Visit note: dual-arm mobile lifting robot

The customer runs stores for small goods. He operates his machines himself, and his own technicians mend them on site. He wants a wheeled robot with two gripping arms that rise and sink together, and a camera head that looks around. It picks from shelves, carries the goods away and records every pick, seen from above and from close to each hand. We expect to build 100 a year.

What he needs:
- 4 kg in each hand, both arms stretched out at any height, without tipping on a level floor. Goods are up to 55 mm wide where they are gripped.
- Shelves 700 to 1,500 mm high and 400 mm deep; from lowest to highest in 8 s.
- 8 kg of picked goods on board.
- Doors of 800 by 2,000 mm, passed with the arms hanging. Base no larger than 720 by 500 mm.
- 1.2 m/s on the level; ramps of 1:12 and bevelled sills of 15 mm with the arms drawn in.
- Three hours on a charge, from a 48 V supply, at an average draw of 280 W.
- No more than 90 kg.
- Indoors, among people. An emergency stop or a power cut must not let an arm, the lift or a gripped piece fall. The arms get wiped and sometimes splashed.
- An arm must come off with hand tools and without cutting a wire.

Given interfaces:
- His own tools fit a flange with a 40 mm pilot bore and six M4 threads on a 49 mm circle.
- His charging dock has two contacts, 34 mm between centres and 82.5 mm above the floor, on a nose 60 mm wide, 30 high and 50 long.

On our side it is the usual machine builder's set-up: moulding, sheet metal, machining, foundries, printing, extrusion, forging and electronics, in house or close by, and the common suppliers of drives, sensors and batteries.

# The design

**1. The worst pose sets the loads**

The worst case is both arms level and straight ahead, lift at the top, 4 kg in each gripper. From shoulder bend to grip centre is 256 + 210 + 144 + 114 = 724 mm. The payload (39 N) asks for 28 N m at the shoulder, 18 at the elbow (468 mm) and 10 at the wrist (258 mm). The arm's own weight adds an estimated 20, 8 and 2.5 N m.

**2. A fixed column, because the door is high enough**

A telescopic column would be lower when retracted, but needs a second set of guides. A fixed one of 1,680 mm already passes the door. The chest travels 900 mm, so the shoulders stand between 783 and 1,683 mm, level with goods on any shelf.

The column is a 6063 extrusion. Two size 15 rails, 148 mm apart, guide four blocks. The payload's moment about the rails, 78 N × 0.86 m = 67 N m, puts about 230 N on each block, 146 mm apart in height.

A screw drive would also work, but turns much faster than an arm joint, so it needs another kind of motor, brake and driver. I use the arm's largest joint module with a 48-tooth, module 2 pinion on a rack. One turn lifts 302 mm, so 150 mm/s needs 30 rpm. 60 N m on 48 mm gives 1,250 N, against about 390 N for an estimated 40 kg.

**3. Drive wheels that stay on the floor**

Two driven wheels at mid-length turn the base on the spot; four driven omnidirectional wheels would double the motors. Four casters give the corners support. On a rigid frame, a sill under a caster would lift a drive wheel. So each drive wheel shares a milled rocker with the rear caster. The pivot lies 60 mm behind the wheel; with the caster trailing 248 mm behind, the wheel takes 188/248, or 76%, of the rocker's load.

Each hub motor gives 8 N m on an 85 mm radius, 188 N together. A 1:12 ramp with all loads (118 kg) needs 96 N.

**4. Ballast or a longer nose**

The two payloads hang 765 mm ahead of the front casters' contact line and tip with 60 N m. Steel at the back returns 57 N m: a 7 kg counterweight, two solid posts (2.8 kg) and a plate on the deck (3.2 kg). Casters 60 mm further forward would do the same without 13 kg of steel, but would hold the shoulders that much further from the shelf. The mass target pays for the short nose, so the nose must grow and the steel give way to two aluminium posts under the deck; 701 mm of base and 597 mm of reach still suffice.

**5. Seven axes from three joint sizes**

With six axes the elbow's place follows from the hand's. A seventh lets it move aside between shelves.

| Joints | Rated | Worst load |
|---|---|---|
| Shoulder, J1 and J2 | 60 N m | about 48 at J2 |
| Elbow, J3 and J4 | 30 N m | about 26 |
| Wrist, J5 to J7 | 10 N m | about 12.5 at J5 and J6 |

The elbow's size in the wrist would add at least 220 g to each joint there, take about 3 N m of J2's 60 and make the wrist 10 mm thicker. The small wrist bears its overload only for short spells, its reducer 28 N m at peak, so J5 and J6 must take the elbow's size. Their longer and thicker modules stretch the arm by some 20 mm, which with their weight brings the elbow from 26 to about 28 N m.

Each module holds a frameless motor, a hollow strain-wave reducer, a crossed-roller bearing, a spring-applied brake, two encoders and a driver board. Ratios of 100 and 80 keep the motors at 3,000 rpm for 180 and 225°/s. The wires run through the middle, inside a tube that turns with the output.

**6. Gripper and head**

A pinion moves two racks on miniature rails. The fingers open 65 mm and press with 130 N each; two pads hold 39 N at a friction of 0.15. A brake keeps the grip. A depth camera sits beside each gripper and another in the head, which two bus servos pan and tilt.

**7. Power, stopping and cables**

A 48 V, 20 Ah battery holds 960 Wh, or 3.4 h at 280 W. Converters supply 24 V to arms and lift, and 12 V to the computer. Two-channel stop buttons open relays to the drives while the computer stays on.

An energy chain in the column feeds the chest. Plugs at every module and in the wrist camera's line let an arm come off whole.

**8. Making 100 a year**

- Arm links: investment-cast A356 with 2.6 mm walls, aged to T6, then milled at the seats. A cutter could not hollow the curved necks.
- Motor housings, flanges, arm feet: turned 6061, bearing seats in one chucking where they must line up.
- Column: sawn extrusion with 1.5 mm of stock on the rail and rack seats, milled in one set-up.
- Chassis and deck: 8 mm plate, laser-cut. Skirt and tray: 1.5 mm sheet, folded and rolled.
- Chest, head, wheel covers: printed PA12, which needs no mould. Rear fairing: vacuum-formed ABS. Deck covers: ABS sheet, milled, with pockets from below.
- Bought: motors, reducers, bearings, brakes, rails, rack, chain, casters, battery, converters, computers, cameras, servos.

**9. Assembly and service**

1. Build and test each joint module on the bench.
2. Fit posts, rockers, wheels, battery and boxes to the chassis; then skirt, lid and deck.
3. Screw rails and rack into the column, run in the carriage, and stand the column on the deck.
4. Fit the control box, then the chest frame.
5. Build each arm outward from its foot, plugging in each module on the way; add grippers and head.
6. Connect the other wires, then close joints, chest and fairing.

In service, an arm's foot comes off by four M6 screws once the chest front is off. The battery slides out at the rear, after the service panel, the shelf with two boxes and the rear battery stop.

**10. Check against the brief**

- 4 kg in each hand: met at the shoulder by estimate; missed as a continuous load at J5 and J6. The elbow's load must be worked out anew with the bigger wrist.
- No tipping: an estimated 69 mm of margin on a level floor; to be tested. It must not drive in that pose, so the navigator keeps the wheel brakes on until the encoders show the arms drawn in or hanging, and also when it gets no angles; the arm controllers then keep the arms so until the base stands still. Only the release knob, which cuts the drives, opens the brakes without the encoders, to push the robot by hand.
- Grip width: met, 65 mm.
- Shelves: met; the grip centre reaches 657 mm beyond the bumper at shoulder height. 800 mm takes 5.3 s plus starting and stopping.
- 8 kg on board: met for weight; the tray's floor has the deck cover 1.5 mm beneath it. To its rim it holds only about 3.5 litres, so the customer must tell us the bulk of his goods.
- Doors: met; 660 mm over the hanging arms, and about 1,815 with the lift up and the head tilted back.
- Base: met, 641 by 446 mm over button, bumper and wheel covers.
- Speed: met, 1.5 m/s. Ramp: enough thrust; grip and braking to be tested. Sills: to be tested; square edges above about 4 mm stop the casters.
- Three hours: met if the draw is 280 W, which is to be tested, and while the battery still holds 840 of its 960 Wh.
- 90 kg: missed, about 102 kg. The deck covers are hollow under a 4 mm roof; solid ones would add 0.75 kg. 102.4 − 13 + 0.9 leaves 90.3; the aluminium posts add 0.2 and 60 mm more chassis, deck, covers and skirt about 1.6. Chassis and deck must lose the excess of about 2 kg; to be weighed.
- Nothing falls: brakes on arms, lift, wheels and grippers. The arm brakes hold only 1.3 to 2 times the worst load; to be tested. In the elbow's size the wrist's 1.3 becomes 3.8. The head has no brake.
- Splashes: seals, bands and gaskets, but each ear lid leaves a 0.3 mm gap and needs a gasket too; to be tested.
- Tool flange: met, a 40 mm bore and six M4 on 49 mm. The 3 mm dowel that sets the gripper's angle is pressed into the gripper's adapter and comes off with it; pressed into the flange, it would stand 7.5 mm out of the face, and his own tools would need a hole for it. Dock: spacing and height met, depth not shown; the nose reaches the contacts only 0.5 mm before the contact edge can touch the dock and stop the drives. The contact block must come forward, by how much depends on the spring travel of his contacts. Arm off without cutting: met.
- 100 a year: processes without injection moulds for plastic parts suit it, but the hours for 1,500 joint modules and 1,200 link castings are still to be worked out.
- Among people: not shown. The contact edge guards only the front; braking distance and the force of arms and fingers on a person must be worked out.
- Recording: cameras sit in the head, 66 mm above the shoulders, beside each gripper and, looking forward, in the column's hood at 1,660 mm. Whether the head's or the hood's sees into a shelf from above, and the storage needed, are open and must be settled before release.

Other weak spots:
- The wires through J7 twist a full turn each way and are a wear part. Their life must be tested, and the gripper's, now soldered to J7's board, need a plug there.
- One arm's 12 A at 24 V (288 W) feeds one shoulder joint at full power (188 W), not two; the arm's controller has to share it out.
- The reducers are shorter than catalogue units of their rating, so a supplier must confirm them.
- The head tilts fully down only when it looks straight ahead, and its camera's cable bends tightly at the end of the pan; its loop must be lengthened to suit the cable's smallest bend radius.
- The column's slots are open to fingers, and nothing senses a hand under the sinking chest. The slots need bands that travel with the chest, and its underside a contact edge in the stop loop.

Next steps, none yet in the model that follows; all five hold up its release:

1. Guard the slots and the chest, to suit its stopping distance.
2. Enlarge the wrist; rework the elbow's load.
3. Lengthen the base; rework mass, tipping and grip.
4. Program the lock between wheels and arms; test it, also with the angles cut off.
5. Work out braking distance and forces on people; settle the recording and the dock's depth.

design.py (build123d, millimetres) builds the pieces and their assembly, and ends with product, the parts list, where each made piece names the folder of its shop programs. Part 1 of 6:

FILE: design.py
"""Dual-arm lifting robot: wheeled base, lifting column, chest with two seven-axis arms, and a pan-tilt camera head."""
import math
from bisect import bisect
from collections import defaultdict
from contextlib import contextmanager
from functools import cache, partial
from itertools import accumulate
from typing import NamedTuple

from build123d import *


# ---------------------------------------------------------------- sizes: threads
PITCH = {2: 0.4, 2.5: 0.45, 3: 0.5, 4: 0.7, 5: 0.8, 6: 1, 8: 1.25}
CLEAR = {2: 2.4, 2.5: 2.9, 3: 3.4, 4: 4.5, 5: 5.5, 6: 6.6, 8: 9}
CAP_HEAD = {2: 3.8, 2.5: 4.5, 3: 5.5, 4: 7, 5: 8.5, 6: 10, 8: 13}
BUTTON_HEAD = {2.5: 4.7, 3: 5.7, 4: 7.6, 5: 9.5, 6: 10.5}
SUNK_HEAD = 2.24  # ISO 10642, in diameters
LEAD_IN = 0.4
SLIP = 0.03  # off the radius of a spigot
TIGHT = 0.005  # on the radius of a bearing's seat on its shaft
CLOSE = 0.005  # off the radius of a pilot that centres a gear
SEAT_STOCK = 1.5  # on extruded seats that are milled


# ---------------------------------------------------------------- sizes: joint modules
class Size(NamedTuple):
    """One size of joint module. Its axis is z; the output face is z = 0 and the board lies toward -z."""
    torque: int
    ratio: int
    frame: int  # catalogue size of the strain-wave set
    skin: float  # radius of the link round it
    face: float  # at a bend joint: output face, back of the cap and front of the ear, from the arm's plane
    back: float
    front: float
    case_r: float
    race_r: float
    teeth_r: float
    cross: float  # width of the crossed-roller bearing
    gear: float  # length of the strain-wave set
    bolt: float  # screws that hold the module in its link
    bolt_r: float
    bolt_len: float
    tie_len: float  # two screws that keep the module together
    out: float  # screws of the output
    out_r: float
    pilot_r: float
    stator_r: float
    stator_len: float
    rotor_r: float
    shaft_r: float
    bearing_r: float
    bearing: int
    tube_r: float
    brake: float
    code_r: float  # track of the motor's optical disc
    grams: tuple  # reducer, motor, brake

    seat_r = property(lambda j: j.bearing_r + SLIP / 2)
    hub_r = property(lambda j: j.shaft_r + 1.1)
    seal_d = property(lambda j: 2 * math.ceil(j.teeth_r) + 2)
    centre_r = property(lambda j: j.seal_d / 2 + 3)
    board_r = property(lambda j: j.stator_r + 1.5)
    can_r = property(lambda j: j.stator_r + 2)
    post_r = property(lambda j: j.stator_r - 2.5)
    lead_r = property(lambda j: j.stator_r - 4.5)
    hollow_r = property(lambda j: j.tube_r + 0.5)
    spigot_r = property(lambda j: j.skin - 4)
    pocket_r = property(lambda j: j.skin - 9)
    bow = property(lambda j: BUS_PLACES[j.torque][1][0] / 2)  # radius on which the bus turns from its pads into the wire tube
    post_len = property(lambda j: j.brake + 11)  # screws of the board
    z_plate = property(lambda j: -j.cross - j.gear)
    z_nose = property(lambda j: j.z_plate + 7 - SEAL_W)
    z_flange = property(lambda j: j.z_plate - 2)
    z_seat = property(lambda j: j.z_flange - 3)
    z_bolt = property(lambda j: -1.2 - j.bolt)
    z_tie = property(lambda j: j.z_seat + 0.5 + j.tie_len)
    z_stator = property(lambda j: j.z_seat - 0.5 - j.stator_len)
    z_rotor = property(lambda j: j.z_stator + 2)
    z_wall = property(lambda j: j.z_stator - 0.5)
    z_float = property(lambda j: j.z_wall + WAVE_H)
    z_back = property(lambda j: j.z_wall - 5)
    z_brake = property(lambda j: j.z_back - j.brake)
    z_board = property(lambda j: j.z_brake - SPACER)


SMALL = Size(torque=10, ratio=80, frame=14, skin=30.5, face=19, back=-55.5, front=38, case_r=27.5, race_r=20, teeth_r=17.8, cross=8, gear=10,
             bolt=2.5, bolt_r=24.5, bolt_len=25, tie_len=20, out=3, out_r=15, pilot_r=9, stator_r=19, stator_len=14, rotor_r=11,
             shaft_r=7.5, bearing_r=10.5, bearing=6702, tube_r=5.5, brake=7, code_r=11, grams=(190, 70, 45))
MEDIUM = Size(torque=30, ratio=80, frame=17, skin=35.5, face=22, back=-62.5, front=42, case_r=32.5, race_r=24, teeth_r=21.6, cross=9, gear=12,
              bolt=3, bolt_r=29, bolt_len=30, tie_len=20, out=3, out_r=19, pilot_r=10, stator_r=24, stator_len=19, rotor_r=14,
              shaft_r=8.5, bearing_r=11.5, bearing=6703, tube_r=6.5, brake=9, code_r=14, grams=(310, 135, 80))
LARGE = Size(torque=60, ratio=100, frame=20, skin=41.5, face=26, back=-70.5, front=47, case_r=38, race_r=28.5, teeth_r=25.4, cross=10, gear=15,
             bolt=4, bolt_r=34, bolt_len=35, tie_len=25, out=4, out_r=23, pilot_r=12, stator_r=28, stator_len=24, rotor_r=16.5,
             shaft_r=10, bearing_r=13.5, bearing=6704, tube_r=7.5, brake=9, code_r=14, grams=(520, 240, 120))
BEARING_W = 4
WAVE_H, WAVE_FREE, WAVE_T = 0.8, 1.2, 0.3  # spring behind the rear bearing
SEAL_W = 3
RING_STEP = 0.25  # shoulder for the output's magnet ring
CENTRE_H = 1.5  # pilot between bearing plate and circular spline
BRIDGE_ZS, BRIDGE_SCREW, BRIDGE_LAY = (2.2, 4), 25, 2.2  # bar over the board, its screws, and the middle of the bus over its tongue
SPACER = 5
BOARD_T = 1.6
BOLTS = 6
BOLT_START = 30
TIE, TIE_ANGLES = 2.5, (0, 180)
POST_ANGLES = (35, 175, 285)
MOTOR_LEAD_ANGLE = 232
BRAKE_LEAD_ANGLE = 320
LEAD_PITCH = 2.2
PILOT_H = 2.5
LEAD_HOLE = 6
DOWEL = 3
DOWEL_ANGLE = 180


# ---------------------------------------------------------------- sizes: arm
class Link(NamedTuple):
    """A link from a bend axis (y) to a roll axis (x). Rows: x, from y, to y, half the width, fullness."""
    bend: Size
    roll: Size
    output: float  # the roll joint's output face
    end: float
    rows: tuple


FOOT_TO_J2, J2_TO_J4, J4_TO_J6, J6_TO_TOOL = 240.5, 256, 210, 144
LINK_WALL = 2.6
COLLAR_UP, COLLAR_DOWN, RUN_GAP = 3, 3, 0.5
BAND_W, BAND_T, STRETCH = 8, 1, 0.25
RING_SCREWS, RING_START = 6, 0
SEAT_RING, BAR_SLANT = 11, 0.7
EAR_FLOOR, LID_SEAT = 4, 12.6
CAP_H, CAP_WALL, GASKET, GASKET_FREE = 7, 2, 0.5, 0.6
CAP_BOSS_IN = 5
DISH = 0.5  # the round recess in the middle of each cap and lid
SHOULDER = Link(LARGE, LARGE, 93, 90, ((6, -58, 18, 39, 3), (30, -59, 15, 34, 2.6), (55, -53, 18, 28, 2), (70, -46, 33, 34, 2), (83, -41.5, 41.5, 41.5, 2)))
UPPER_ARM = Link(LARGE, MEDIUM, 154, 150.5, ((6, 27, 44, 37, 3), (32, 22, 46, 32, 2.8), (51, 1, 46, 28, 2.2), (72, -24, 41, 30.5, 2), (96, -35.5, 35.5, 35.5, 2)))
ELBOW = Link(MEDIUM, MEDIUM, J2_TO_J4 - UPPER_ARM.output, 99, ((6, -51, 13, 33, 3), (28, -52, 9, 29, 2.5), (51, -47, 11, 26, 2), (72, -40, 27, 30, 2), (92, -35.5, 35.5, 35.5, 2)))
FOREARM = Link(MEDIUM, SMALL, 131, 127.5, ((6, 23, 39, 31, 3), (28, 19, 41, 27, 2.8), (50, -4, 40, 24, 2.2), (66, -22, 35, 26.5, 2), (81, -30.5, 30.5, 30.5, 2)))
WRIST = Link(SMALL, SMALL, J4_TO_J6 - FOREARM.output, 76, ((6, -45, 12, 28, 3), (25, -46, 9, 25, 2.6), (42, -43, 11, 23, 2), (56, -36, 24, 26, 2), (69, -30.5, 30.5, 30.5, 2)))
HAND = Link(SMALL, SMALL, 126, 108, ((6, 20, 35, 26, 3), (24, 16, 37, 23, 2.8), (38, 0, 37, 22, 2.2), (52, -21, 34, 25.5, 2), (67, -30.5, 30.5, 30.5, 2)))
FOOT_R, FOOT_FLANGE, FOOT_BOLT_R, FOOT_BOLTS, FOOT_START = 53.5, 8, 47.5, 4, 45
FOOT_BASE = SHOULDER.output - FOOT_TO_J2
FOOT_PILOT_R, FOOT_DOWEL, FLANGE_DOWEL_L, FLANGE_DOWEL_IN = 41, 0, 12, 4.5
CONTROLLER_R, CONTROLLER_HOLE, CONTROLLER_POST_R, CONTROLLER_POSTS, CONTROLLER_RISE = 36.5, 8, 31, (0, 120, 240), 25
TOOL_FACE = J6_TO_TOOL - HAND.output
TOOL_BOLT_R, TOOL_PILOT_R = 24.5, 20
TOOL_DOWEL, TOOL_DOWEL_IN, TOOL_TURN = 240, 3.2, 90  # the dowel's angle on the flange and its depth there, and the gripper's angle
FLANGE_TIE_ANGLES, FLANGE_TIE_R, FLANGE_TIE_H, FLANGE_TIE_SCREW = (120, 300), 16.5, 5.5, 12.3  # bridges for the gripper's and the camera's lines

ARM_LIMITS = ((178, 180), (130, 180), (178, 225), (135, 225), (178, 225), (128, 225), (360, 225))  # degrees each way, degrees a second
PEAKS = {10: 28, 30: 56, 60: 107}  # N m, what the reducers bear
PHASES = {10: ("AWG24 PTFE", 2), 30: ("AWG20 PTFE", 5.5), 60: ("AWG18 PTFE", 9)}  # motor leads and their amps
BUS = (("AWG16", 11), ("AWG16", 11), ("AWG16", 8), ("AWG18", 8), ("AWG18", 7.4), ("AWG22", 5), ("AWG22", 3.1), ("AWG22", 1))  # into J1 to J7 and the gripper, and their amps
ARM_FUSE, BUS_FUSES = 12, {30: 8, 10: 5}  # amps: at the arm's controller, and at the outlets of the two smaller boards

CONTROLLER_PASS, CONTROLLER_INLET, CONTROLLER_OUTLETS = (-4, -17), (10, 12), ((-24, 0), (12, -5))
BUS_PLACES = {10: ((2.5, -12), (15, 0)), 30: ((6, -14.5), (18.5, 0)), 60: ((6, -17), (21, 0))}  # inlet and outlet on a driver board
BUS_PADS = {10: (2.2, 1), 30: (2.6, 1.4), 60: (3, 1.7)}  # pitch and drill for the outlet's four wires

# ---------------------------------------------------------------- sizes: pose
LIFT_STROKE, LIFT_DROP = 900, 165
SHOULDER_SLANT, UPPER_ARM_OUT, FOREARM_IN, HEAD_DOWN = 45, 13, 9, 10

# ---------------------------------------------------------------- sizes: base, from the floor under the wheels' axis
BASE_HALF, BASE_FRONT, BASE_REAR, BASE_R = 200, -298, 312, 50
SKIRT_LOW, LID_Z, DECK_LOW, DECK_Z, COVER_Z, SKIRT_T = 33, 194, 242, 250, 266, 1.5
GAP_END, WEDGE_NOSE = -20, (33, -232)
SEAM_Y = -9
WHEEL_R, WHEEL_W, WHEEL_X = 85, 45, 172
ARCH_R, ARCH_Z, ARCH_OUT, ARCH_FACETS = 96, 96, 223, 16
ARCH_SCREWS = ((-87, 48), (87, 48), (-62, 157), (62, 157))
CASTER_R, CASTER_TRAIL, CASTER_SPOTS, CASTER_HOLES = 37.5, 22, ((120, -226), (-120, -226), (120, 226), (-120, 226)), ((33, 24), (-33, 24), (33, -24), (-33, -24))
BUMPER_H, BUMPER_OUT = 16, 14
DOCK_HALF, DOCK_LOW, DOCK_HIGH, DOCK_DEEP = 65, 50, 115, 45
WINDOW_Z, SCANNER_Y, SCANNER_HALF, SCANNER_FOOT = 137, -266, 29, 7
POCKET_Y, POCKET_Z, POCKET_HALF, POCKET_TALL, POCKET_DEEP = 184, 136, 21, 55, 18
MAIN_SWITCH, RELEASE_KNOB, BASE_STOP = (122, 219), (39, 219), (0, 212)
CHARGE_SOCKET = (70, BASE_STOP[1])
ROUND_VENT, VENT_RINGS, VENT_SLOT, VENT_SPOKE = (246, 157), (8.5, 15), 3.5, 3
TRAY_HALF, TRAY_FRONT, TRAY_REAR, TRAY_H, TRAY_R = 181, -287, -158, 88, 14
TRAY_SCREWS = ((100, -275), (-100, -275), (169, -222), (-169, -222))
CHASSIS_LOW, CHASSIS_Z = 93, 101
POST_D, REAR_POST_D, REAR_POSTS = 20, 40, ((170, 278), (-170, 278))
POST_SPOTS = ((0, -205), (108, -105), (-108, -105), (170, 143), (-170, 143), *REAR_POSTS)
TAB_IN, TAB_W = 12, 50
DECK_TABS = ((BASE_HALF - TAB_IN, 80), (TAB_IN - BASE_HALF, 80), (BASE_HALF - TAB_IN, 218), (TAB_IN - BASE_HALF, 218), (70, BASE_REAR - TAB_IN), (-70, BASE_REAR - TAB_IN))
LID_TABS = ((BASE_HALF - TAB_IN, -135), (TAB_IN - BASE_HALF, -135), (108, BASE_FRONT + TAB_IN), (-108, BASE_FRONT + TAB_IN))
COVER_SCREWS = ((145, -250), (-145, -250), (180, -45), (-180, -45), (182, 25), (-182, 25), (130, 285), (-130, 285))
# pockets under the deck covers, on both sides, clear of all screws: x, x, y, y
COVER_POCKETS = ((8, 90, -290, -190), (110, 135, -290, -222), (118, 192, -212, -138), (118, 192, -130, -56), (118, 176, 34, 110), (118, 192, 118, 181))
COVER_ROOF = 4
# the pivot puts half the weight on the drive wheels, and lies so far back that their rated torque can't rear the body
ROCKER_X, ROCKER_W, PIVOT, PIVOT_PIN, PIN_SCREW = CASTER_SPOTS[2][0], 24, (60, 126), 45, 17.3
PIVOT_BORE = 10.05  # the bush closes as it is pressed in, and is sized to this last, with a mandrel
ROCKER_RANGE, ROCKER_TOE, ROCKER_HEEL = (-8, 4.5), (-45, 109.2), 152  # a sill of 20 under any one wheel; toe and heel stop on the chassis
CASTER_PAD, PAD_SCREWS = (162, 258), ((0, 170), (0, 187))
AXLE_R, AXLE_FLAT, AXLE_LUG, AXLE_CAP, AXLE_NIP, AXLE_SCREWS = 8, 7, 22, 12, 0.2, ((0, 15), (0, -15))
SONAR_SCREWS, DOCK_SCREWS = ((0, 39), (0, -39)), ((26, 0), (-26, 0))
# panel parts: thread, head, height, depth behind the panel
BUTTONS = {"Main switch": (16, 18, 4, 18), "Release knob": (22, 38, 20, 28), "Charge socket": (12, 18, 6, 12), "Stop button": (22, 40, 15.5, 34), "Start button": (19, 23, 3, 22)}
PANEL_NUT = 3
BATTERY_Y, STRAP_YS, STRAP_X, STRAP_PLAY, STOP_SCREWS, MOTOR_WAY = 10, (-138, -66, 98), 110, 0.5, ((18, 189), (-18, 189)), (172, 113)
MOTOR_TIE = (105, 128)
WEIGHT_HALF, WEIGHT_YS, WEIGHT_H, WEIGHT_SCREWS = 50, (157, 307), 60, ((30, 215), (-30, 215), (30, 275), (-30, 275))
DECK_WEIGHT, DECK_WEIGHT_T, WEIGHT_POCKET, DECK_WEIGHT_SCREWS = (178, 190, 293), 12, 12.5, ((100, 240), (-100, 240))
SKIRT_FOOT_IN, SKIRT_FOOT_T = 26, 3
SKIRT_FEET = ((112, BASE_FRONT + SKIRT_FOOT_IN), (-112, BASE_FRONT + SKIRT_FOOT_IN), (BASE_HALF - SKIRT_FOOT_IN, -190), (SKIRT_FOOT_IN - BASE_HALF, -190))
BOX_SHELF_Z, BOX_SHELF_T, BOX_SHELF_SCREWS = 120, 2, ((110, 300), (-110, 300))
SERVICE_SCREWS, CLINCH_HOLE = ((137, 91), (-137, 91), (137, 218), (-137, 218)), 5.4
HATCH, HATCH_T = (-80, 80, 30, 180), 2
HATCH_SCREWS = ((72, 38), (-72, 38), (72, 172), (-72, 172))

# ---------------------------------------------------------------- sizes: column and fairing
FOOT_Z, COLUMN_Z, HOOD_Z = 262, 1610, 1680
COLUMN_FRONT, COLUMN_REAR, STRIP_FRONT, CLAD = -148, -7, -166, 1.5
COLUMN_NARROW, COLUMN_TAPER, COLUMN_R, CLAD_SEAM, CLAD_LOW = 96, 7, 20, -66, 660
STRIP_HALF, SLOT_OUT, SLOT_LOW = 62, 85, 424
CORE_HALF, CORE_WALL, CHANNEL, RAIL_SEAT, CORE_BACK = 104.5, 3, 66.5, -100, COLUMN_REAR - CLAD
RIB_XS, RIB_FACE, AIR_HOLES = (27, 55), CORE_BACK - 5, ((42, 580), (42, 612), (42, 644), (14, 644))
FAN, FAN_T, FAN_SPOT, FAN_HOLES = 40, 20, (53, 317), ((16, 16), (-16, -16))
CORE_PORTS, STRIP_PORTS = ((72, -14.5), (-72, -14.5), (94, -92), (-94, -92)), ((48, -156), (-48, -156))
FOOT_SCREWS = ((70, -175), (-70, -175), (70, 12), (-70, 12))
GUSSET_T, GUSSET_UP, GUSSET_DOWN = 4, ((-45, 300), (-45, 420), (-45, 540)), ((89, 48), (89, 96))
RAIL_X, RAIL_LOW, RAIL_LEN, RAIL_PITCH, RAIL_W, RAIL_H, BLOCK_W, BLOCK_H = 74, 426, 1180, 60, 15, 15, 34, 28  # size 15 profile rail
LIFT_MODULE, LIFT_TEETH, RACK_FACE, RACK_W, RACK_LOW, RACK_TEETH, LIFT_BACKLASH = 2, 48, -54, 20, 470, 160, 0.2
RACK_LEDGE, RACK_BACK = 14, LIFT_MODULE * (LIFT_TEETH / 2 - 1) + RACK_W
BUFFER_SPOTS, BUFFER_H, TOP_T = ((44, -133), (-44, -133)), 20, 6
HOME_X, HOME_GAP, HOME_EARLY, HOME_ENDS = -41, 2, 20, (-16, 18)  # the carriage passes the switch at this gap, from so far before the buffers
HOME_T, HOME_SCREWS, HOME_WAY = 2, ((6, 15), (-6, 15)), (-25, -55)  # its bracket, and the hole for its lead
CABLE_Z, CABLE_X, DUCT_X, CHAIN_FIXED, CHAIN_MOVING, CHAIN_Z = 615, 14, 82, -23, -118.5, 1083
CHAIN_LEN, CHAIN_HALF, CHAIN_H, CHAIN_LINKS, ANCHOR_HALF, ANCHOR_FOOT, ANCHOR_SCREW, CLAMP_ZS = 610, 24, 15, 30, 7, 5.5, 32, (700, 890)
PLATE_T, PLATE_SCREWS = 5, ((50, 284), (-50, 284), (50, 545), (-50, 545))
CLAD_SCREWS = ((82, 760), (-82, 760), (82, 1170), (-82, 1170), (82, 1580), (-82, 1580))
FLANK_Y, FLANK_HOLES = -73, range(285, 1600, 42)
FLANK_SCREWS = (*FLANK_HOLES[1:8:3], *FLANK_HOLES[11:])  # the lowest three lie under the fairing
HOOD_SCREWS, TOP_CAMERA_Z, REAR_CAMERA_Z = ((45, -75), (-45, -75)), 1660, 1636
WAIST_Z, FAIRING_Z, SHELL = 428, 712, 2
# height, half width at the column's front, half width at the seam, back, radius of the back corners
FAIRING_LOWER = ((COVER_Z, 116, 170, 236, 128), (285, 105, 151, 213, 107), (320, 100, 139, 200, 95), (WAIST_Z - 5, 99, 129, 183, 90))
FAIRING_UPPER = ((WAIST_Z, 99, 129, 183, 90), (495, 99, 125.5, 174, 88), (540, 99, 123.5, 136, 75), (585, 99, 121.5, 98, 62), (640, 99, 119, 86, 60), (FAIRING_Z, 99, 115.5, 81, 58))
FAIRING_REAR = (*FAIRING_UPPER[:-1], (684, 99, 117, 83, 59))  # up to its crown
NOSE_Y, NOSE_Z, NOSE_BOW = -188, 352, 38
FAIRING_FEET = ((157, 14), (-157, 14), (0, 222), (139, -40), (-139, -40), (107, -132), (-107, -132))
WELL_D, WELL_LIPS, WELL_WAY = 8, (16, 12.5), -20  # screw wells of the lower cheeks: each opens outward above its lip
NOSE_FEET, CHEEK_SCREWS = ((82, -160), (-82, -160)), ((-40, 470), (-40, 630))
FAIRING_SEAM, FAIRING_TOP, JOGGLE, JOGGLE_Y = COLUMN_REAR + 0.8, FAIRING_Z - 0.5, 14, 147
GROOVE_W, GROOVE_DEEP, GROOVE_ZS, CHEEK_PEAK = 7, 0.8, (280, 640), (-35, 728)
BEAD_SPOT, BEAD_R, BEAD_ZS = (101, 3), 19, (580, 709)  # the upright bead behind the seam
VENT_YS, VENT_ZS, VENT_W = (28, 78), range(301, 334, 8), 4
STAY_SCREWS, STAY_TOP = ((40, 689), (-40, 689)), ((40, 11), (-40, 11))
STOP_Y, PANEL_Z, PANEL_Y, PANEL_SLOPE, PANEL_SPOT, START_SPOT = 36, 540, 136, 41, (0, 14), (0, -18)
POWER_W, POWER_H, POWER_Z, POWER_RISE, POWER_HOLES = 200, 100, 348, 8, ((80, 45), (-80, 45), (80, -45), (-80, -45), (0, 45), (0, -45))
POWER_INLET, POWER_FEEDS = (36, 22), ((-8, 32), (-20, 16))  # the 24 V sockets

# ---------------------------------------------------------------- sizes: carriage, chest and head, from the chest's underside
CHEST_TOP_POSE = 1383
ARM_PLANE, J2_X, J2_Z = -245, 231, 300
CHEST_H, CHEST_BACK, CHEST_FRONT, WAIST_HALF, FLANK_R, FLANK_Z, CHEST_TIP = 274, -168, -304, 126, 252, 12, 189.5
COLLAR_AT, COLLAR_T = 104.7, 4  # down the J1 axis from J2
# the shield on the breast: height, half width at its root, half width of its face, its ridge
SHIELD = ((44, 26, 14, -312), (100, 36, 19, -319), (160, 60, 34, -326), (215, 92, 55, -329), (250, 116, 70, -315), (CHEST_H + 2, 130, 80, -299))
GRILLE_Z, GRILLE_R = 44, 26
CARRIAGE_Y, CARRIAGE_T, CARRIAGE_LOW, CARRIAGE_HIGH, BLOCK_ZS, LIFT_Z = RAIL_SEAT - BLOCK_H, 10, -3, 207, (29, 175), 42
EAR_X, EAR_T, EAR_LOW, EAR_HIGH, EAR_TIE_Y, EAR_TIE_YS, EAR_REAR_ZS, EAR_FRONT_ZS = 79, 8, 37, 201, -158, (-146, -164), (70, 102, 134), (48, 72, 150, 195)
BACK_PLATE_Y, BACK_PLATE_T, MOUNT_T, MOUNT_LEG, MOUNT_FRONT, MOUNT_WAY, MOUNT_SCREWS = -178, 8, 12, 132, -295, 26, (18, 62, 122)
MOUNT_SKIM, PILOT_GROOVE, PILOT_DEEP, CARRIAGE_RIB = 0.7, 6, PILOT_H + 0.3, 2
SHELL_SCREWS, FLOOR_SCREWS, SHELF_SCREWS = ((95, 18), (-95, 18), (45, 245), (-45, 245)), ((84, -286), (-84, -286)), ((12, 238), (-12, 238))
BACK_PLATE_HALF, CHEST_SIDE_SCREWS = 104, [(BACK_PLATE_Y - BACK_PLATE_T / 2, z) for z in (45, 155)]
NECK_WAY, HUB_Y, VOICE_Y, FLOOR_T, PLATE_FEET = 40, -232, -289, 5, ((60, -182), (-60, -182))
NECK_Y, NECK_R, SHELF_Z, SHELF_T, TILT_Z, NECK_SCREWS = -252, 33, 264, 5, 317, ((0, 25), (0, -25))
SERVO_L, SERVO_W, SERVO_CASE, SERVO_OVER, SERVO_NOSE, HORN_R = 40, 21.4, 44, 51.1, 10, 9.5
SERVO_HOLES, HORN_HOLES = ((7, 16), (-7, 16), (7, 25), (-7, 25)), ((6.5, 0), (-6.5, 0), (0, 6.5), (0, -6.5))
HEAD_HALF, HEAD_LOW, HEAD_HIGH, HEAD_FRONT, HEAD_BACK = 78, 22, 76, -86, 33  # from the tilt axis
CAMERA_L, CAMERA_W, CAMERA_HOLES = 90, 25, ((22.5, 0), (-22.5, 0))  # RealSense D435: two M3, 45 apart

# ---------------------------------------------------------------- sizes: gripper, from the tool flange; the fingers slide along y
BRACKET_T, BRACKET_BEND, BRACKET_TILT, BRACKET_REACH, BRACKET_SLOT, SLOT_W = 5, 66, 25, 26, 30, 5
ADAPTER_Z, GRIP_R, GRIP_BORE, GRIP_PLATE, GRIP_DECK, GRIP_HALF_X, GRIP_HALF_Y = 9, 28, 18.5, 56, 62, 33, 55
GRIP_OPEN, GRIP_MODULE, GRIP_TEETH, GRIP_RACK_TEETH, GRIP_RACK_W, GRIP_BACKLASH = 32.5, 0.8, 18, 23, 6, 0.08
SLIDE_W, SLIDE_Y, SLIDE_L, JAW_Z, JAW_H = 20, 32, 40, GRIP_DECK + 10, 9.5  # miniature rail MGN9 with a long block
SLIDE_X = GRIP_MODULE * (GRIP_TEETH / 2 - 1) + GRIP_RACK_W + SLIDE_W / 2  # the block's side backs the rack against the pinion's thrust
GRIP_MOTOR_L, GRIP_BRAKE_L = 32, 10
NANO_D, NANO_L, NANO_NOSE, NANO_SCREW_R, NANO_CLIP = 4.8, 12, (3.2, 4), 26, (86, -232)  # plug pairs of the wrist camera's line
COIL_R, COIL_TOP = 17, 5.5  # room in the adapter for the slack of J7
FINGER_T, FINGER_HALF, FINGER_TIP, PAD_T, PAD_L = 6, 13, 130, 2, 32


# ---------------------------------------------------------------- sizes: bought boxes
class Unit(NamedTuple):
    """A box on z = 0 with tapped holes underneath. Sockets: kind of plug, the face, and the place on that face."""
    size: tuple
    screw: float
    sockets: dict
    hand: int = 1  # the diagonal that its two holes lie on


PLUGS = {"XT60": (15.5, 8.2), "XT30": (10.2, 5.2), "RJ45": (13.5, 13), "USB-A": (13, 6), "USB-C": (9, 3.4), "barrel": (6, 6), "SMA": (8, 8), "HDMI": (15, 5.5),
         "JST XH 2": (7.3, 5.7), "JST XH 4": (12.3, 5.7), "JST PH 3": (7.8, 4.5), "JST PH 4": (9.8, 4.5), "Mini-Fit 2x5": (22.2, 9.6),
         "JST PH 2": (5.8, 4.5), "JST VH 2": (7.9, 8.5), "Micro-Fit 2x2": (6.9, 6.9), "Mega-Fit 2x2": (12.7, 13)}
BATTERY = Unit((190, 340, 87), 0, {"out": ("XT60", "+y", -40, 68), "switch": ("JST XH 2", "+y", -75, 68), "jack": ("XT30", "+y", 75, 68), "dock": ("XT30", "+y", 57, 68)})
WHEEL_DRIVER = Unit((140, 90, 31), 4, {"supply": ("XT60", "+z", 5, 28), "left": ("Mini-Fit 2x5", "+z", 52, 5), "right": ("Mini-Fit 2x5", "+z", -48, -25),
                                       "can": ("JST XH 4", "+z", 50, 32), "release": ("JST XH 2", "+z", 25, 5)}, -1)
NAVIGATOR = Unit((140, 90, 40), 4, {"supply": ("XT30", "+z", -55, -28), "net": ("RJ45", "+z", -55, 0), "can": ("JST XH 4", "+z", -55, 32), "camera": ("USB-A", "+z", -30, -10),
                                    "scanner": ("JST XH 4", "+z", -30, -32), "stop": ("JST PH 4", "+z", -30, 10), "speaker": ("JST XH 2", "+z", 25, -32),
                                    "left": ("JST XH 4", "+z", 52, -28), "right": ("JST XH 4", "+z", -28, 32), "aerial": ("SMA", "+z", -8, 18),
                                    **{f"light {k}": ("JST XH 2", "+z", 12 + 15 * k, 30 - 25 * (k < 2)) for k in range(4)}})
CONVERTER_24 = Unit((96, 76, 38), 4, {"in": ("XT60", "+z", 25, 15), "out": ("Mega-Fit 2x2", "+z", -25, 15)})
CONVERTER_12 = Unit((44, 76, 28), 4, {"in": ("XT30", "+z", 0, -10), "out": ("JST VH 2", "+z", 0, 20)})
COMPUTER = Unit((110, 110, 72), 3, {"chest": ("USB-A", "+y", -20, 56), "head": ("USB-A", "+y", 8, 56), "voice": ("USB-A", "+y", 30, 56), "hub": ("USB-A", "+y", -5, 34),
                                    "net": ("RJ45", "+y", 8, 14), "video": ("HDMI", "+y", -36, 14), "supply": ("barrel", "-y", -35, 60), "button": ("JST XH 4", "+y", 42, 34),
                                    "home": ("JST PH 3", "+y", 42, 14), "stop": ("JST PH 4", "-y", 42, 62)})
SWITCH = Unit((26, 70, 100), 3, {**{name: ("RJ45", "+y", 0, 14 + 18 * k) for k, name in enumerate(("computer", "right", "left", "user"))}, "base": ("RJ45", "-y", 0, 86),
                                 "supply": ("barrel", "-y", 0, 64)})
BOX_HUB = Unit((26, 70, 100), 3, {name: ("USB-A", "+y", 0, 14 + 18 * k) for k, name in enumerate(("computer", "top", "rear", "user 1", "user 2"))})
CHEST_HUB = Unit((125.6, 78.8, 27.3), 3, {"up": ("USB-C", "+z", -22, -5), "supply": ("JST XH 2", "+z", 5, 10), "left": ("USB-A", "+z", 30, -28), "right": ("USB-A", "+z", -30, -28),
                                          "servos": ("JST PH 3", "+z", 0, 30)})
VOICE = Unit((64, 20, 62), 3, {"usb": ("USB-C", "+y", 0, 54)})
PANEL = Unit((84, 24, 12), 0, {"net": ("RJ45", "-z", 30, 0), "video": ("HDMI", "-z", 7, 0), "user 1": ("USB-A", "-z", -14, 0), "user 2": ("USB-A", "-z", -32, 0)})

# ---------------------------------------------------------------- sizes: free lengths of the wiring, stretch by stretch
CUT_LENGTHS = {
    "lift pinion motor": [21], "lift pinion brake": [15], "left J1 motor": [21], "left J1 brake": [15], "left J1 bus": [165], "left J2 motor": [21],
    "left J2 brake": [15], "left J2 bus": [16, 145, 70], "left J3 motor": [21], "left J3 brake": [15], "left J3 bus": [16, 175, 150], "left J4 motor": [21],
    "left J4 brake": [15], "left J4 bus": [14, 145, 70], "left J5 motor": [19], "left J5 brake": [12], "left J5 bus": [14, 150, 100], "left J6 motor": [19],
    "left J6 brake": [12], "left J6 bus": [11, 120, 38], "left J7 motor": [19], "left J7 brake": [12], "left J7 bus": [11, 125, 100], "right J1 motor": [21],
    "right J1 brake": [15], "right J1 bus": [165], "right J2 motor": [21], "right J2 brake": [15], "right J2 bus": [16, 145, 70], "right J3 motor": [21],
    "right J3 brake": [15], "right J3 bus": [16, 175, 150], "right J4 motor": [21], "right J4 brake": [15], "right J4 bus": [14, 145, 70], "right J5 motor": [19],
    "right J5 brake": [12], "right J5 bus": [14, 150, 100], "right J6 motor": [19], "right J6 brake": [12], "right J6 bus": [11, 120, 38], "right J7 motor": [19],
    "right J7 brake": [12], "right J7 bus": [11, 125, 100], "dock": [195, 75, 170, 165], "battery": [305], "base stop": [330], "arm converter in": [145],
    "arm converter out": [145], "computer converter in": [120], "computer converter out": [160], "computer supply": [70], "switch supply": [190],
    "computer network": [145], "box hub": [150], "box stop": [395], "user network": [90], "user USB 1": [95], "user USB 2": [75],
    "right arm and chest": [300, 135, 65, 70, 118, 190, 193, 610, 109, 18, 61, 125, 115, 90, 432], "left gripper": [11, 200, 50],
    "left arm and chest": [300, 125, 305, 70, 118, 190, 193, 610, 112, 18, 62, 130, 125, 80, 80], "right gripper": [11, 200, 50], "lift bus": [95, 165],
    "pan servo": [230], "left wrist camera": [190, 175, 238, 162, 208, 143, 180, 222, 50], "right wrist camera": [190, 175, 238, 162, 208, 143, 180, 222, 50],
    "user video": [190], "tilt servo": [160], "top camera": [1290], "rear camera": [1300], "left wheel": [195, 445], "left sonar": [105], "right wheel": [195, 320],
    "right sonar": [285], "light 1": [235, 75, 170, 225], "light 2": [235, 75, 170, 195], "light 3": [385], "light 4": [130], "wheel commands": [75],
    "base camera": [150, 75, 170, 160], "scanner": [280, 75, 170, 150], "wheel supply": [375], "navigator supply": [295], "base network": [395], "left fan": [90, 100],
    "right fan": [95, 100], "aerial": [185, 170, 260], "left camera tail": [56], "right camera tail": [56], "main switch": [335], "charge socket": [135],
    "speaker": [195, 140], "release knob": [165, 140, 285], "contact edge": [270, 75, 270], "navigator stop": [410], "start button": [240], "reset": [230],
    "computer stop": [90], "home switch": [1310], "left camera lead": [135], "right camera lead": [135]}


# ---------------------------------------------------------------- features
CUT = Mode.SUBTRACT
UP, DOWN = (0, 0, 1), (0, 0, -1)
FRONT, REAR, ACROSS = (0, -1, 0), (0, 1, 0), (1, 0, 0)
SIDES = (1, -1)


def polar(r, angle, *z):
    return (r * math.cos(math.radians(angle)), r * math.sin(math.radians(angle)), *z)


def circle_of(r, count, start=0):
    return [polar(r, start + 360 * k / count) for k in range(count)]


def grid(xs, ys):
    return [(x, y) for x in xs for y in ys]


def both(*values):
    return [s * v for v in values for s in SIDES]


def mirrored(points):
    """The points, and then their images across x = 0 in reverse order."""
    return [*points, *((-p[0], *p[1:]) for p in reversed(points) if p[0])]


def facing(point, way):
    return Plane(point, z_dir=way).location


def plane_at(axis, level):
    """The sketch plane square to an axis. Its coordinates are y, z across x; x, z across y; x, y across z."""
    return {"x": Plane.YZ.offset(level), "y": Plane.XZ.offset(-level), "z": Plane.XY.offset(level)}[axis]


def outline(points):
    """A face through corners (u, v) or (u, v, radius)."""
    with BuildSketch(mode=Mode.PRIVATE) as sketch:
        turn = sum(a[0] * b[1] - a[1] * b[0] for a, b in zip(points, [*points[1:], points[0]]))
        Polygon(*[p[:2] for p in (points if turn > 0 else points[::-1])], align=None)
        for u, v, radius in (p for p in points if len(p) > 2 and p[2]):
            fillet(sketch.vertices().sort_by_distance((u, v, 0))[0], radius)
    return sketch.face()


def oblong(u0, u1, v0, v1, r=0):
    with BuildSketch(mode=Mode.PRIVATE) as sketch:
        w, h = abs(u1 - u0), abs(v1 - v0)
        with Locations(((u0 + u1) / 2, (v0 + v1) / 2)):
            if 2 * r >= min(w, h):
                SlotOverall(max(w, h), min(w, h), rotation=90 * (h > w))
            elif r:
                RectangleRounded(w, h, r)
            else:
                Rectangle(w, h)
    return sketch.face()


def prism(face, a, b, axis="z", mode=Mode.ADD):
    """Extrudes a face from a to b along an axis."""
    way = {"x": (1, 0, 0), "y": (0, 1, 0), "z": (0, 0, 1)}[axis]
    return extrude(plane_at(axis, min(a, b)) * face, abs(b - a), dir=way, mode=mode)


def block(x0, x1, y0, y1, z0, z1, r=0, mode=Mode.ADD):
    return prism(oblong(x0, x1, y0, y1, r), z0, z1, mode=mode)


def rods(spots, d, a, b, axis="z", mode=Mode.ADD):
    with BuildSketch(mode=Mode.PRIVATE) as sketch:
        with Locations(*spots):
            Circle(d / 2)
    return prism(sketch.sketch, a, b, axis, mode)


def holes(spots, d, a, b, axis="z"):
    rods(spots, d, a, b, axis, CUT)


def rim_notches(spots, d, a, b):
    """Holes that are open outward, away from the z axis."""
    for x, y in spots:
        prism(Pos(x, y) * Rot(0, 0, math.degrees(math.atan2(y, x))) * oblong(-d / 2, 2 * d, -d / 2, d / 2, d), a, b, mode=CUT)


def spun(profile):
    """The solid of a profile (r, z) turned about z."""
    return Solid.revolve(Plane.XZ * outline(profile), 360, Axis.Z)


def turned(profile, at=Location(), mode=Mode.ADD):
    revolve(at * (Plane.XZ * outline(profile)), Axis.Z.located(at), mode=mode)


def band(r0, r1, z0, z1):
    return [(r0, z0), (r1, z0), (r1, z1), (r0, z1)]


def eased(profile):
    """A profile with a 45 degree lead-in at each corner given as (r, z, size)."""
    out = []
    for before, p, after in zip([profile[-1], *profile], profile, [*profile[1:], profile[0]]):
        out += [tuple(p[k] + (q[k] - p[k]) * p[2] / math.dist(p[:2], q[:2]) for k in (0, 1)) for q in (before, after)] if len(p) > 2 else [p]
    return out


class Drilling(NamedTuple):
    """A hole from a point on a face. d is the thread's size if it is tapped; depth is that of the full diameter."""
    at: tuple
    along: tuple
    d: float
    depth: float
    thread: float = 0  # tapped length
    sink: float = 0
    reamed: bool = False

    drill = property(lambda h: h.d - PITCH[h.d] if h.thread else h.d)


def tapped(points, along, d, length):
    return [Drilling(p, along, d, length + 3 * PITCH[d], length) for p in points]


def sunk(points, along, d, depth):
    return [Drilling(p, along, CLEAR[d], depth, sink=SUNK_HEAD * d) for p in points]


def plain(points, along, d, depth, reamed=False):
    return [Drilling(p, along, d, depth, reamed=reamed) for p in points]


def level(spots, value, axis="z"):
    """Sketch points as points in space."""
    return [{"x": (value, u, v), "y": (u, value, v), "z": (u, v, value)}[axis] for u, v in spots]


def drill(drillings):
    tools = []
    for h in drillings:
        r, core = h.d / 2, h.drill / 2
        mouth = [(h.sink / 2 + 1.4, 1.4), (r, r - h.sink / 2)] if h.sink else [(r, 0)]
        step = [(r, -h.thread), (core, -h.thread)] if h.thread else []
        tools.append(facing(h.at, -Vector(h.along)) * spun([(0, mouth[0][1]), *mouth, *step, (core, -h.depth), (0, -h.depth - 0.6 * core)]))
    add(tools, mode=CUT)


def single(profile):
    with BuildPart() as piece:
        turned(profile)
    return piece.part


def eased_rows(rows, count):
    """Rows at even steps, on curves that pass through the given ones and never overshoot them."""
    steps = [b[0] - a[0] for a, b in zip(rows, rows[1:])]
    rates = [[(v - u) / h for u, v in zip(a, b)] for a, b, h in zip(rows, rows[1:], steps)]
    slopes = [rates[0], *([2 * p * q / (p + q) if p * q > 0 else 0 for p, q in zip(a, b)] for a, b in zip(rates, rates[1:])), rates[-1]]
    out = []
    for i in range(count):
        x = rows[0][0] + i * sum(steps) / (count - 1)
        k = min(bisect([r[0] for r in rows], x), len(steps)) - 1
        t, h = (x - rows[k][0]) / steps[k], steps[k]
        out.append([(1 + 2 * t) * (1 - t) ** 2 * a + t * (1 - t) ** 2 * h * p + t * t * (3 - 2 * t) * b + t * t * (t - 1) * h * q
                    for a, b, p, q in zip(rows[k], rows[k + 1], slopes[k], slopes[k + 1])])
    return out


def neck_section(x, y0, y1, half, n):
    """The outline across x: y0 to y1 wide and 2 x half high; n is 2 for an ellipse, and more for a fuller one."""
    edges = []
    for high in both(half):
        turns = [k * math.pi / 400 for k in range(401)]
        fine = [Vector(x, (y0 + y1) / 2 + (y1 - y0) / 2 * math.copysign(abs(math.cos(t)) ** (2 / n), math.cos(t)),
                       high * abs(math.sin(t)) ** (2 / n) * (0 < k < 400)) for k, t in enumerate(turns)]
        run = [0, *accumulate((b - a).length for a, b in zip(fine, fine[1:]))]
        spots = [(bisect(run, s := run[-1] * k / 12) - 1, s) for k in range(1, 12)]
        points = [fine[0], *(fine[i] + (fine[i + 1] - fine[i]) * ((s - run[i]) / (run[i + 1] - run[i])) for i, s in spots), fine[-1]]
        ways = [Vector(0, 0, math.copysign(run[-1] / 12, way * high)) for way in SIDES]
        edges.append(Edge.make_spline(points, ways, parameters=list(range(13)), scale=False))
    return Wire(edges)


@cache
def neck(link, wall=0, past=0):
    """The flowing part of a link, or with a wall the room inside it."""
    rows = eased_rows([*link.rows, (link.end + past, *link.rows[-1][1:])], 20)
    out = []
    for a, (x, y0, y1, half, n), b in zip([rows[0], *rows], rows, [*rows[1:], rows[-1]]):
        low, high, side = (wall * math.hypot(1, (b[i] - a[i]) / (b[0] - a[0])) for i in (1, 2, 3))
        out.append(neck_section(x, y0 + low, y1 - high, half - side, n))
    return Solid.make_loft(out)


# ---------------------------------------------------------------- standard parts
def hex_socket(across, top, depth):
    with BuildSketch(mode=Mode.PRIVATE) as key:
        RegularPolygon(across / 2, 6, major_radius=False)
    prism(key.sketch, top - depth, top + 1, mode=CUT)


def shank(d, length):
    return [(0, -length), (d * 0.38, -length), (d / 2, d * 0.12 - length)]


def make_cap_screw(d, length):
    with BuildPart() as screw:
        turned([*shank(d, length), (d / 2, 0), (CAP_HEAD[d] / 2, 0), (CAP_HEAD[d] / 2, d), (0, d)])
        hex_socket(0.8 * d, d, 0.55 * d)
    return screw.part


def make_button_screw(d, length):
    with BuildPart() as screw:
        r = BUTTON_HEAD[d] / 2
        turned([*shank(d, length), (d / 2, 0), (r, 0), (r, 0.15 * d), (0.42 * r, 0.55 * d), (0, 0.55 * d)])
        hex_socket(0.6 * d, 0.55 * d, 0.35 * d)
    return screw.part


def make_sunk_screw(d, length):
    with BuildPart() as screw:
        r = SUNK_HEAD * d / 2
        turned([*shank(d, length), (d / 2, d / 2 - r), (r, 0), (0, 0)])
        hex_socket(0.64 * d, 0, 0.4 * d)
    return screw.part


def make_tapping_screw(d, length):
    with BuildPart() as screw:
        turned([(0, -length), (0.1 * d, -length), (d / 2, 0.8 * d - length), (d / 2, 0), (0.95 * d, 0), (0.95 * d, 0.48 * d), (0.62 * d, 0.83 * d), (0, 0.83 * d)])
        hex_socket(0.7 * d, 0.83 * d, 0.45 * d)
    return screw.part


def make_set_screw(d, length):
    with BuildPart() as screw:
        turned([*shank(d, length), (d / 2, 0), (0, 0)])
        hex_socket(d / 2, 0, d / 2)
    return screw.part


def make_dowel(d, length):
    return single(eased([(0, 0), (d / 2, 0, 0.3), (d / 2, length, 0.3), (0, length)]))


def make_spacer(bore, d, length):
    return single(band(bore / 2, d / 2, 0, length))


def make_tie_mount():
    with BuildPart() as mount:
        block(-9.5, 9.5, -9.5, 9.5, 0, 1.5, 2)
        block(-3.5, 3.5, -5, 5, 0, 5.5)
        block(-4, 4, -3, 3, 1.5, 4, mode=CUT)
    return mount.part


def make_board_grommet():
    r = CONTROLLER_HOLE / 2
    return single([(1.5, -1.5), (r + 1.5, -1.5), (r + 1.5, 0), (r, 0), (r, BOARD_T), (r + 1.5, BOARD_T), (r + 1.5, BOARD_T + 1.5), (1.5, BOARD_T + 1.5)])


def make_grommet(d, panel, lip=True):
    """For a hole of d; its flange lies on z = 0. Without a lip behind the panel it is a bush."""
    r, bore = d / 2, d / 2 - 1
    back = [(r + 1.5, -panel), (r + 1.5, -panel - 1.2), (bore, -panel - 1.2)] if lip else [(bore, -panel)]
    return single([(bore, 1.2), (r + 1.5, 1.2), (r + 1.5, 0), (r, 0), (r, -panel), *back])


def make_clinch_nut():
    return single([(2, -0.9), (CLINCH_HOLE / 2, -0.9), (CLINCH_HOLE / 2, 0), (3.95, 0), (3.95, 2), (2, 2)])


def make_push_rivet():
    with BuildPart() as rivet:
        turned([(0, 1.5), (3, 1.5), (4, 0), (2, 0), (2, -4.8), (2.5, -4.8), (2.5, -6.5), (1.5, -9), (0, -9)])
        block(-0.6, 0.6, -3, 3, -9, 0, mode=CUT)
    return rivet.part


def make_pillar(length):
    """Hexagon pillar M3: a stud below z = 0, a tapped hole at the top."""
    with BuildPart() as pillar:
        with BuildSketch():
            RegularPolygon(2.75, 6, major_radius=False)
        extrude(amount=length)
        rods([(0, 0)], 3, -4.5, 0)
        holes([(0, 0)], 3, length - 6, length)
    return pillar.part


# ---------------------------------------------------------------- sheet metal, teeth and boxes
def strip(path, t, r):
    """The section of a bent sheet: the metal lies to the left of the path, and r is the inside radius."""
    points = [Vector(*p) for p in path]
    runs = [(b - a).normalized() for a, b in zip(points, points[1:])]
    near, far = [], []
    for p, a, b in zip(points, [runs[0], *runs], [*runs, runs[-1]]):
        q, turn = p + Vector(-a.Y - b.Y, a.X + b.X) * (t / (1 + a.dot(b))), a.cross(b).Z
        near.append((p.X, p.Y, (r + t * (turn > 0)) * (a != b)))
        far.append((q.X, q.Y, (r + t * (turn < 0)) * (a != b)))
    return outline(near + far[::-1])


def tab(screw, z, inward, up=1):
    """A tab folded in from the top (or bottom) edge of an upright wall, between two reliefs, placed to take a screw at screw."""
    t, inward = SKIRT_T, Vector(*inward).normalized()
    frame = Plane(Vector(*screw, z) - inward * TAB_IN, x_dir=inward, z_dir=inward.cross(Vector(0, 0, up)))
    extrude(frame * oblong(-1, t + 1, -2 * t - 1.5, 1), TAB_W / 2 + 2, both=True, mode=CUT)
    extrude(frame * strip([(TAB_IN + 8, 0), (0, 0), (0, -2 * t - 1.5)], t, t), TAB_W / 2, both=True)


def spur_outline(m, teeth, backlash):
    """Involute teeth of 20 degrees, with a tooth on +x."""
    pitch, alpha = m * teeth / 2, math.radians(20)
    base, root, tip = pitch * math.cos(alpha), pitch - 1.25 * m, pitch + m
    involute = lambda a: math.tan(a) - a
    half = lambda r: math.degrees((math.pi * m / 2 - backlash) / (2 * pitch) + involute(alpha) - involute(math.acos(min(1, base / r))))
    with BuildSketch(mode=Mode.PRIVATE) as gear:
        with BuildLine():
            for a in (360 * k / teeth for k in range(teeth)):
                for s in SIDES:
                    ThreePointArc(*(polar(r, a + s * half(r)) for r in (max(root, base), pitch, tip)))
                    if base > root:
                        Line(polar(root, a + s * half(root)), polar(base, a + s * half(base)))
                Line(polar(tip, a - half(tip)), polar(tip, a + half(tip)))
                Line(polar(root, a + half(root)), polar(root, a + 360 / teeth - half(root)))
        make_face()
    return gear.face()

def rack_outline(m, teeth, back):
    """A rack along v from 0, starting in a gap; its pitch line is u = 0 and its teeth point to -u."""
    p, slope = math.pi * m, math.tan(math.radians(20))
    flank = [(1.25 * m, -p / 4 - 1.25 * m * slope), (-m, m * slope - p / 4), (-m, p / 4 - m * slope), (1.25 * m, p / 4 + 1.25 * m * slope)]
    return outline([(back, 0), (1.25 * m, 0), *((u, v + p * (k + 0.5)) for k in range(teeth) for u, v in flank), (1.25 * m, p * teeth), (back, p * teeth)])


def socket_plane(unit, name):
    """The mouth of a box's socket: z is the way out, x the row of pins."""
    (_, d, h), (_, face, u, v) = unit.size, unit.sockets[name]
    point, out = {"+z": ((u, v, h), UP), "-z": ((u, v, -h), DOWN), "+y": ((u, d / 2, v), REAR), "-y": ((u, -d / 2, v), FRONT)}[face]
    return Plane(point, x_dir=(1, 0, 0), z_dir=out)


def recess(kind, mouth):
    w, h = PLUGS[kind]
    extrude(mouth * oblong(-w / 2 - 0.2, w / 2 + 0.2, -h / 2 - 0.2, h / 2 + 0.2), -3, mode=CUT)


def unit_spots(unit):
    return [(s * (unit.size[0] / 2 - 10), s * unit.hand * (unit.size[1] / 2 - 10)) for s in SIDES]


def make_unit(unit, slots=0):
    """A bought box; slots is the number of cooling slots in its top."""
    w, d, h = unit.size
    with BuildPart() as box:
        block(-w / 2, w / 2, -d / 2, d / 2, 0, h, 4)
        for name, (kind, *_) in unit.sockets.items():
            recess(kind, socket_plane(unit, name))
        if unit.screw:
            holes(unit_spots(unit), unit.screw, 0, 9)
        if slots:
            with BuildSketch(Plane.XY.offset(h)):
                with GridLocations((w - 10) / slots, 0, slots, 1):
                    Rectangle((w - 10) / slots * 0.6, d - 10)
            extrude(amount=-5, mode=CUT)
    return box.part


def unit_holes(unit, at, axis="z"):
    """Where a plate takes the screws of a box that stands at this place."""
    return [tuple(v for k, v in zip("xyz", spot(at, (*p, 0))) if k != axis) for p in unit_spots(unit)]


def make_button(d, head, height, deep):
    """A panel part; the panel's face is z = 0."""
    neck = [(d / 2 + 3, 3), (d / 2 - 2, 3), (d / 2 - 2, height - 9), (head / 2, height - 9)] if head > d + 8 else []
    return single([(0, -deep), (d / 2, -deep), (d / 2, 0), (d / 2 + 3 if neck else head / 2, 0), *neck, (head / 2, height, min(4, height / 2)), (0, height)])


def make_panel_nut(d):
    with BuildPart() as nut:
        with BuildSketch():
            RegularPolygon(d / 2 + 2, 6, major_radius=False)
            Circle(d / 2, mode=CUT)
        extrude(amount=-PANEL_NUT)
    return nut.part


# ---------------------------------------------------------------- joint module
def bolt_spots(j):
    return circle_of(j.bolt_r, BOLTS, BOLT_START)


def tie_spots(j):
    return [polar(j.bolt_r, a) for a in TIE_ANGLES]


def out_spots(j):
    return circle_of(j.out_r, BOLTS, BOLT_START)


def post_spots(j):
    return [polar(j.post_r, a) for a in POST_ANGLES]


def output_holes(j, thick):
    """What any piece on a module's output needs: six screw holes and the dowel's."""
    return plain(level(out_spots(j), 0), UP, CLEAR[j.out], thick + 0.5) + dowel_hole(polar(j.out_r, DOWEL_ANGLE, 0), thick)


def make_output_bearing_outer(j):
    with BuildPart() as ring:
        turned(band(j.race_r + 0.05, j.case_r - SLIP, -j.cross, -1))
        turned(band(j.race_r + 0.05, j.race_r + 1.5 - CLOSE, -j.cross - CENTRE_H, -j.cross))  # pilot in the circular spline
        for spots, d, seat in ((bolt_spots(j), j.bolt, j.z_bolt), (tie_spots(j), TIE, j.z_tie)):
            holes(spots, CLEAR[d], -j.cross, 0)
            rim_notches(spots, CAP_HEAD[d] + 0.5, seat, 0)
    return ring.part


def make_output_bearing_inner(j):
    with BuildPart() as ring:
        turned(band(j.pilot_r - SLIP, j.race_r, -j.cross, 0))
        holes(out_spots(j), j.out, -j.cross, 0)
        holes([polar(j.out_r, DOWEL_ANGLE)], DOWEL, -4.5, 0)
    return ring.part


def make_circular_spline(j):
    with BuildPart() as ring:
        turned([(j.teeth_r + 0.05, j.z_plate), (j.case_r - SLIP, j.z_plate), (j.case_r - SLIP, -j.cross), (j.race_r + 1.5, -j.cross),
                (j.race_r + 1.5, j.z_plate + 7), (j.teeth_r + 0.05, j.z_plate + 7)])
        turned(band(j.seal_d / 2 - 0.2, j.seal_d / 2 + 1.2, j.z_plate, j.z_plate + 0.8), mode=CUT)
        turned(band(j.seal_d / 2 + 1.1, j.centre_r, j.z_plate, j.z_plate + CENTRE_H + 0.2), mode=CUT)
        holes(bolt_spots(j), CLEAR[j.bolt], j.z_plate, 0)
        holes(tie_spots(j), CLEAR[TIE], j.z_plate, 0)
    return ring.part


def make_flexspline(j):
    return single([(j.tube_r, PILOT_H), (j.pilot_r - SLIP, PILOT_H), (j.pilot_r - SLIP, -j.cross), (j.teeth_r, -j.cross), (j.teeth_r, j.z_plate + 0.8),
                   (j.teeth_r - 0.6, j.z_plate + 0.8), (j.teeth_r - 0.6, -j.cross - 1.5), (j.tube_r, -j.cross - 1.5)])


def make_wave_generator(j):
    with BuildPart() as cam:
        turned(band(j.shaft_r - 2 * TIGHT, j.teeth_r - 0.65, j.z_plate + 1, j.z_plate + 7))
        turned(band(j.shaft_r - 2 * TIGHT, j.hub_r, j.z_seat + BEARING_W, j.z_plate + 1))  # its hub stops on the front bearing
        for z in (j.z_plate, j.z_plate + 6):  # the gap between the rings of its thin ball bearing
            turned(band(j.teeth_r - 4.6, j.teeth_r - 1.6, z, z + 2), mode=CUT)
    return cam.part


def make_grease_seal(j):
    with BuildPart() as ring:
        Torus(j.seal_d / 2 + 0.5, 0.5)
    return ring.part


def make_shaft_seal(j):
    """Sits in the wave generator and runs on the wire tube, so that no grease gets down the hollow shaft."""
    case, r = j.shaft_r - 0.7, j.tube_r
    return single([(j.shaft_r, 0), (j.shaft_r, SEAL_W), (case, SEAL_W), (case, 0.7), (r + 0.8, 0.7), (r + 0.3, 2.6), (r - 0.15, 2.4), (r + 0.4, 0)])


def make_bearing_spring(j):
    """Three waves, drawn free. It presses on the outer ring of the rear bearing, which slides in its seat."""
    rise = (WAVE_FREE - WAVE_T) / 2
    rim = lambda r: Edge.make_spline([Vector(polar(r, a, rise * (1 - math.cos(math.radians(3 * a))))) for a in range(0, 360, 15)], periodic=True)
    with BuildPart() as spring:
        add(Solid.extrude(Face.make_surface_from_curves(rim(j.bearing_r - 1.5), rim(j.bearing_r - 0.2)), (0, 0, WAVE_T)))
    return spring.part


def bearing_plate_profile(j):
    """Its front pilot centres the circular spline on the bearing that carries the wave generator; the rear one centres the motor."""
    inside, pilot, top = j.seal_d / 2 + 1.2, j.centre_r - CLOSE, j.z_plate + CENTRE_H
    return eased([(j.bearing_r - 1, j.z_plate), (inside, j.z_plate), (inside, top), (pilot, top, 0.3), (pilot, j.z_plate), (j.case_r - SLIP, j.z_plate),
                  (j.case_r - SLIP, j.z_flange), (j.stator_r - SLIP, j.z_flange), (j.stator_r - SLIP, j.z_seat, LEAD_IN), (j.seat_r, j.z_seat, 0.3),
                  (j.seat_r, j.z_seat + BEARING_W), (j.bearing_r - 1, j.z_seat + BEARING_W)])


def bearing_plate_holes(j):
    return plain(level(bolt_spots(j), j.z_plate), DOWN, CLEAR[j.bolt], 2.5) + plain(level(tie_spots(j), j.z_plate), DOWN, CLEAR[TIE], 2.5)


def turned_piece(profile, drillings):
    with BuildPart() as piece:
        turned(profile)
        drill(drillings)
    return piece.part


def make_bearing_plate(j):
    return turned_piece(bearing_plate_profile(j), bearing_plate_holes(j))


def motor_housing_profile(j):
    return eased([(j.stator_r, j.z_flange, LEAD_IN), (j.case_r - SLIP, j.z_flange), (j.case_r - SLIP, j.z_seat, LEAD_IN), (j.can_r, j.z_seat), (j.can_r, j.z_back, LEAD_IN),
                  (j.bearing_r - 1.4, j.z_back), (j.bearing_r - 1.4, j.z_wall - BEARING_W), (j.seat_r, j.z_wall - BEARING_W), (j.seat_r, j.z_wall, 0.3),
                  (j.stator_r - 1, j.z_wall), (j.stator_r - 1, j.z_stator), (j.stator_r, j.z_stator)])


def motor_housing_holes(j):
    flange = plain(level(bolt_spots(j), j.z_flange), DOWN, CLEAR[j.bolt], 3.5) + tapped(level(tie_spots(j), j.z_flange), DOWN, TIE, 4.2)
    return flange + tapped(level(post_spots(j), j.z_back), UP, 2.5, 6) + plain([polar(j.lead_r, MOTOR_LEAD_ANGLE, j.z_back)], UP, LEAD_HOLE, 5.5)


def make_motor_housing(j):
    return turned_piece(motor_housing_profile(j), motor_housing_holes(j))


def make_stator(j):
    with BuildPart() as stator:
        turned(band(j.rotor_r + 0.5, j.stator_r - SLIP, j.z_stator, j.z_stator + j.stator_len))
        with BuildSketch(Plane.XY.offset(j.z_stator)):
            with PolarLocations(j.rotor_r + 0.5, 12, 7):
                Rectangle(2.4, 1.4)
        extrude(amount=j.stator_len, mode=CUT)
    return stator.part


def make_rotor(j):
    return single(band(j.shaft_r + 1 + SLIP, j.rotor_r, j.z_rotor, j.z_stator + j.stator_len - 2))


def motor_shaft_profile(j):
    """The rotor stops on a collar, the bearings on the shoulders, and the hubs outside them on the bearings."""
    seat, land = j.shaft_r + TIGHT, j.shaft_r + 1
    return eased([(j.hollow_r, j.z_nose), (seat, j.z_nose, 0.3), (seat, j.z_seat), (land, j.z_seat), (land, j.z_rotor), (land + 1, j.z_rotor), (land + 1, j.z_rotor - 1),
                  (land, j.z_rotor - 1), (land, j.z_float), (seat, j.z_float), (seat, j.z_brake - 1.8, 0.3), (j.hollow_r, j.z_brake - 1.8)])


def make_motor_shaft(j):
    return single(motor_shaft_profile(j))


def make_motor_bearing_inner(j):
    return single(eased([(j.shaft_r, 0, 0.3), (j.shaft_r + 1.2, 0), (j.shaft_r + 1.2, BEARING_W), (j.shaft_r, BEARING_W, 0.3)]))


def make_motor_bearing_outer(j):
    return single(eased([(j.shaft_r + 1.25, 0), (j.bearing_r, 0, 0.3), (j.bearing_r, BEARING_W, 0.3), (j.shaft_r + 1.25, BEARING_W)]))
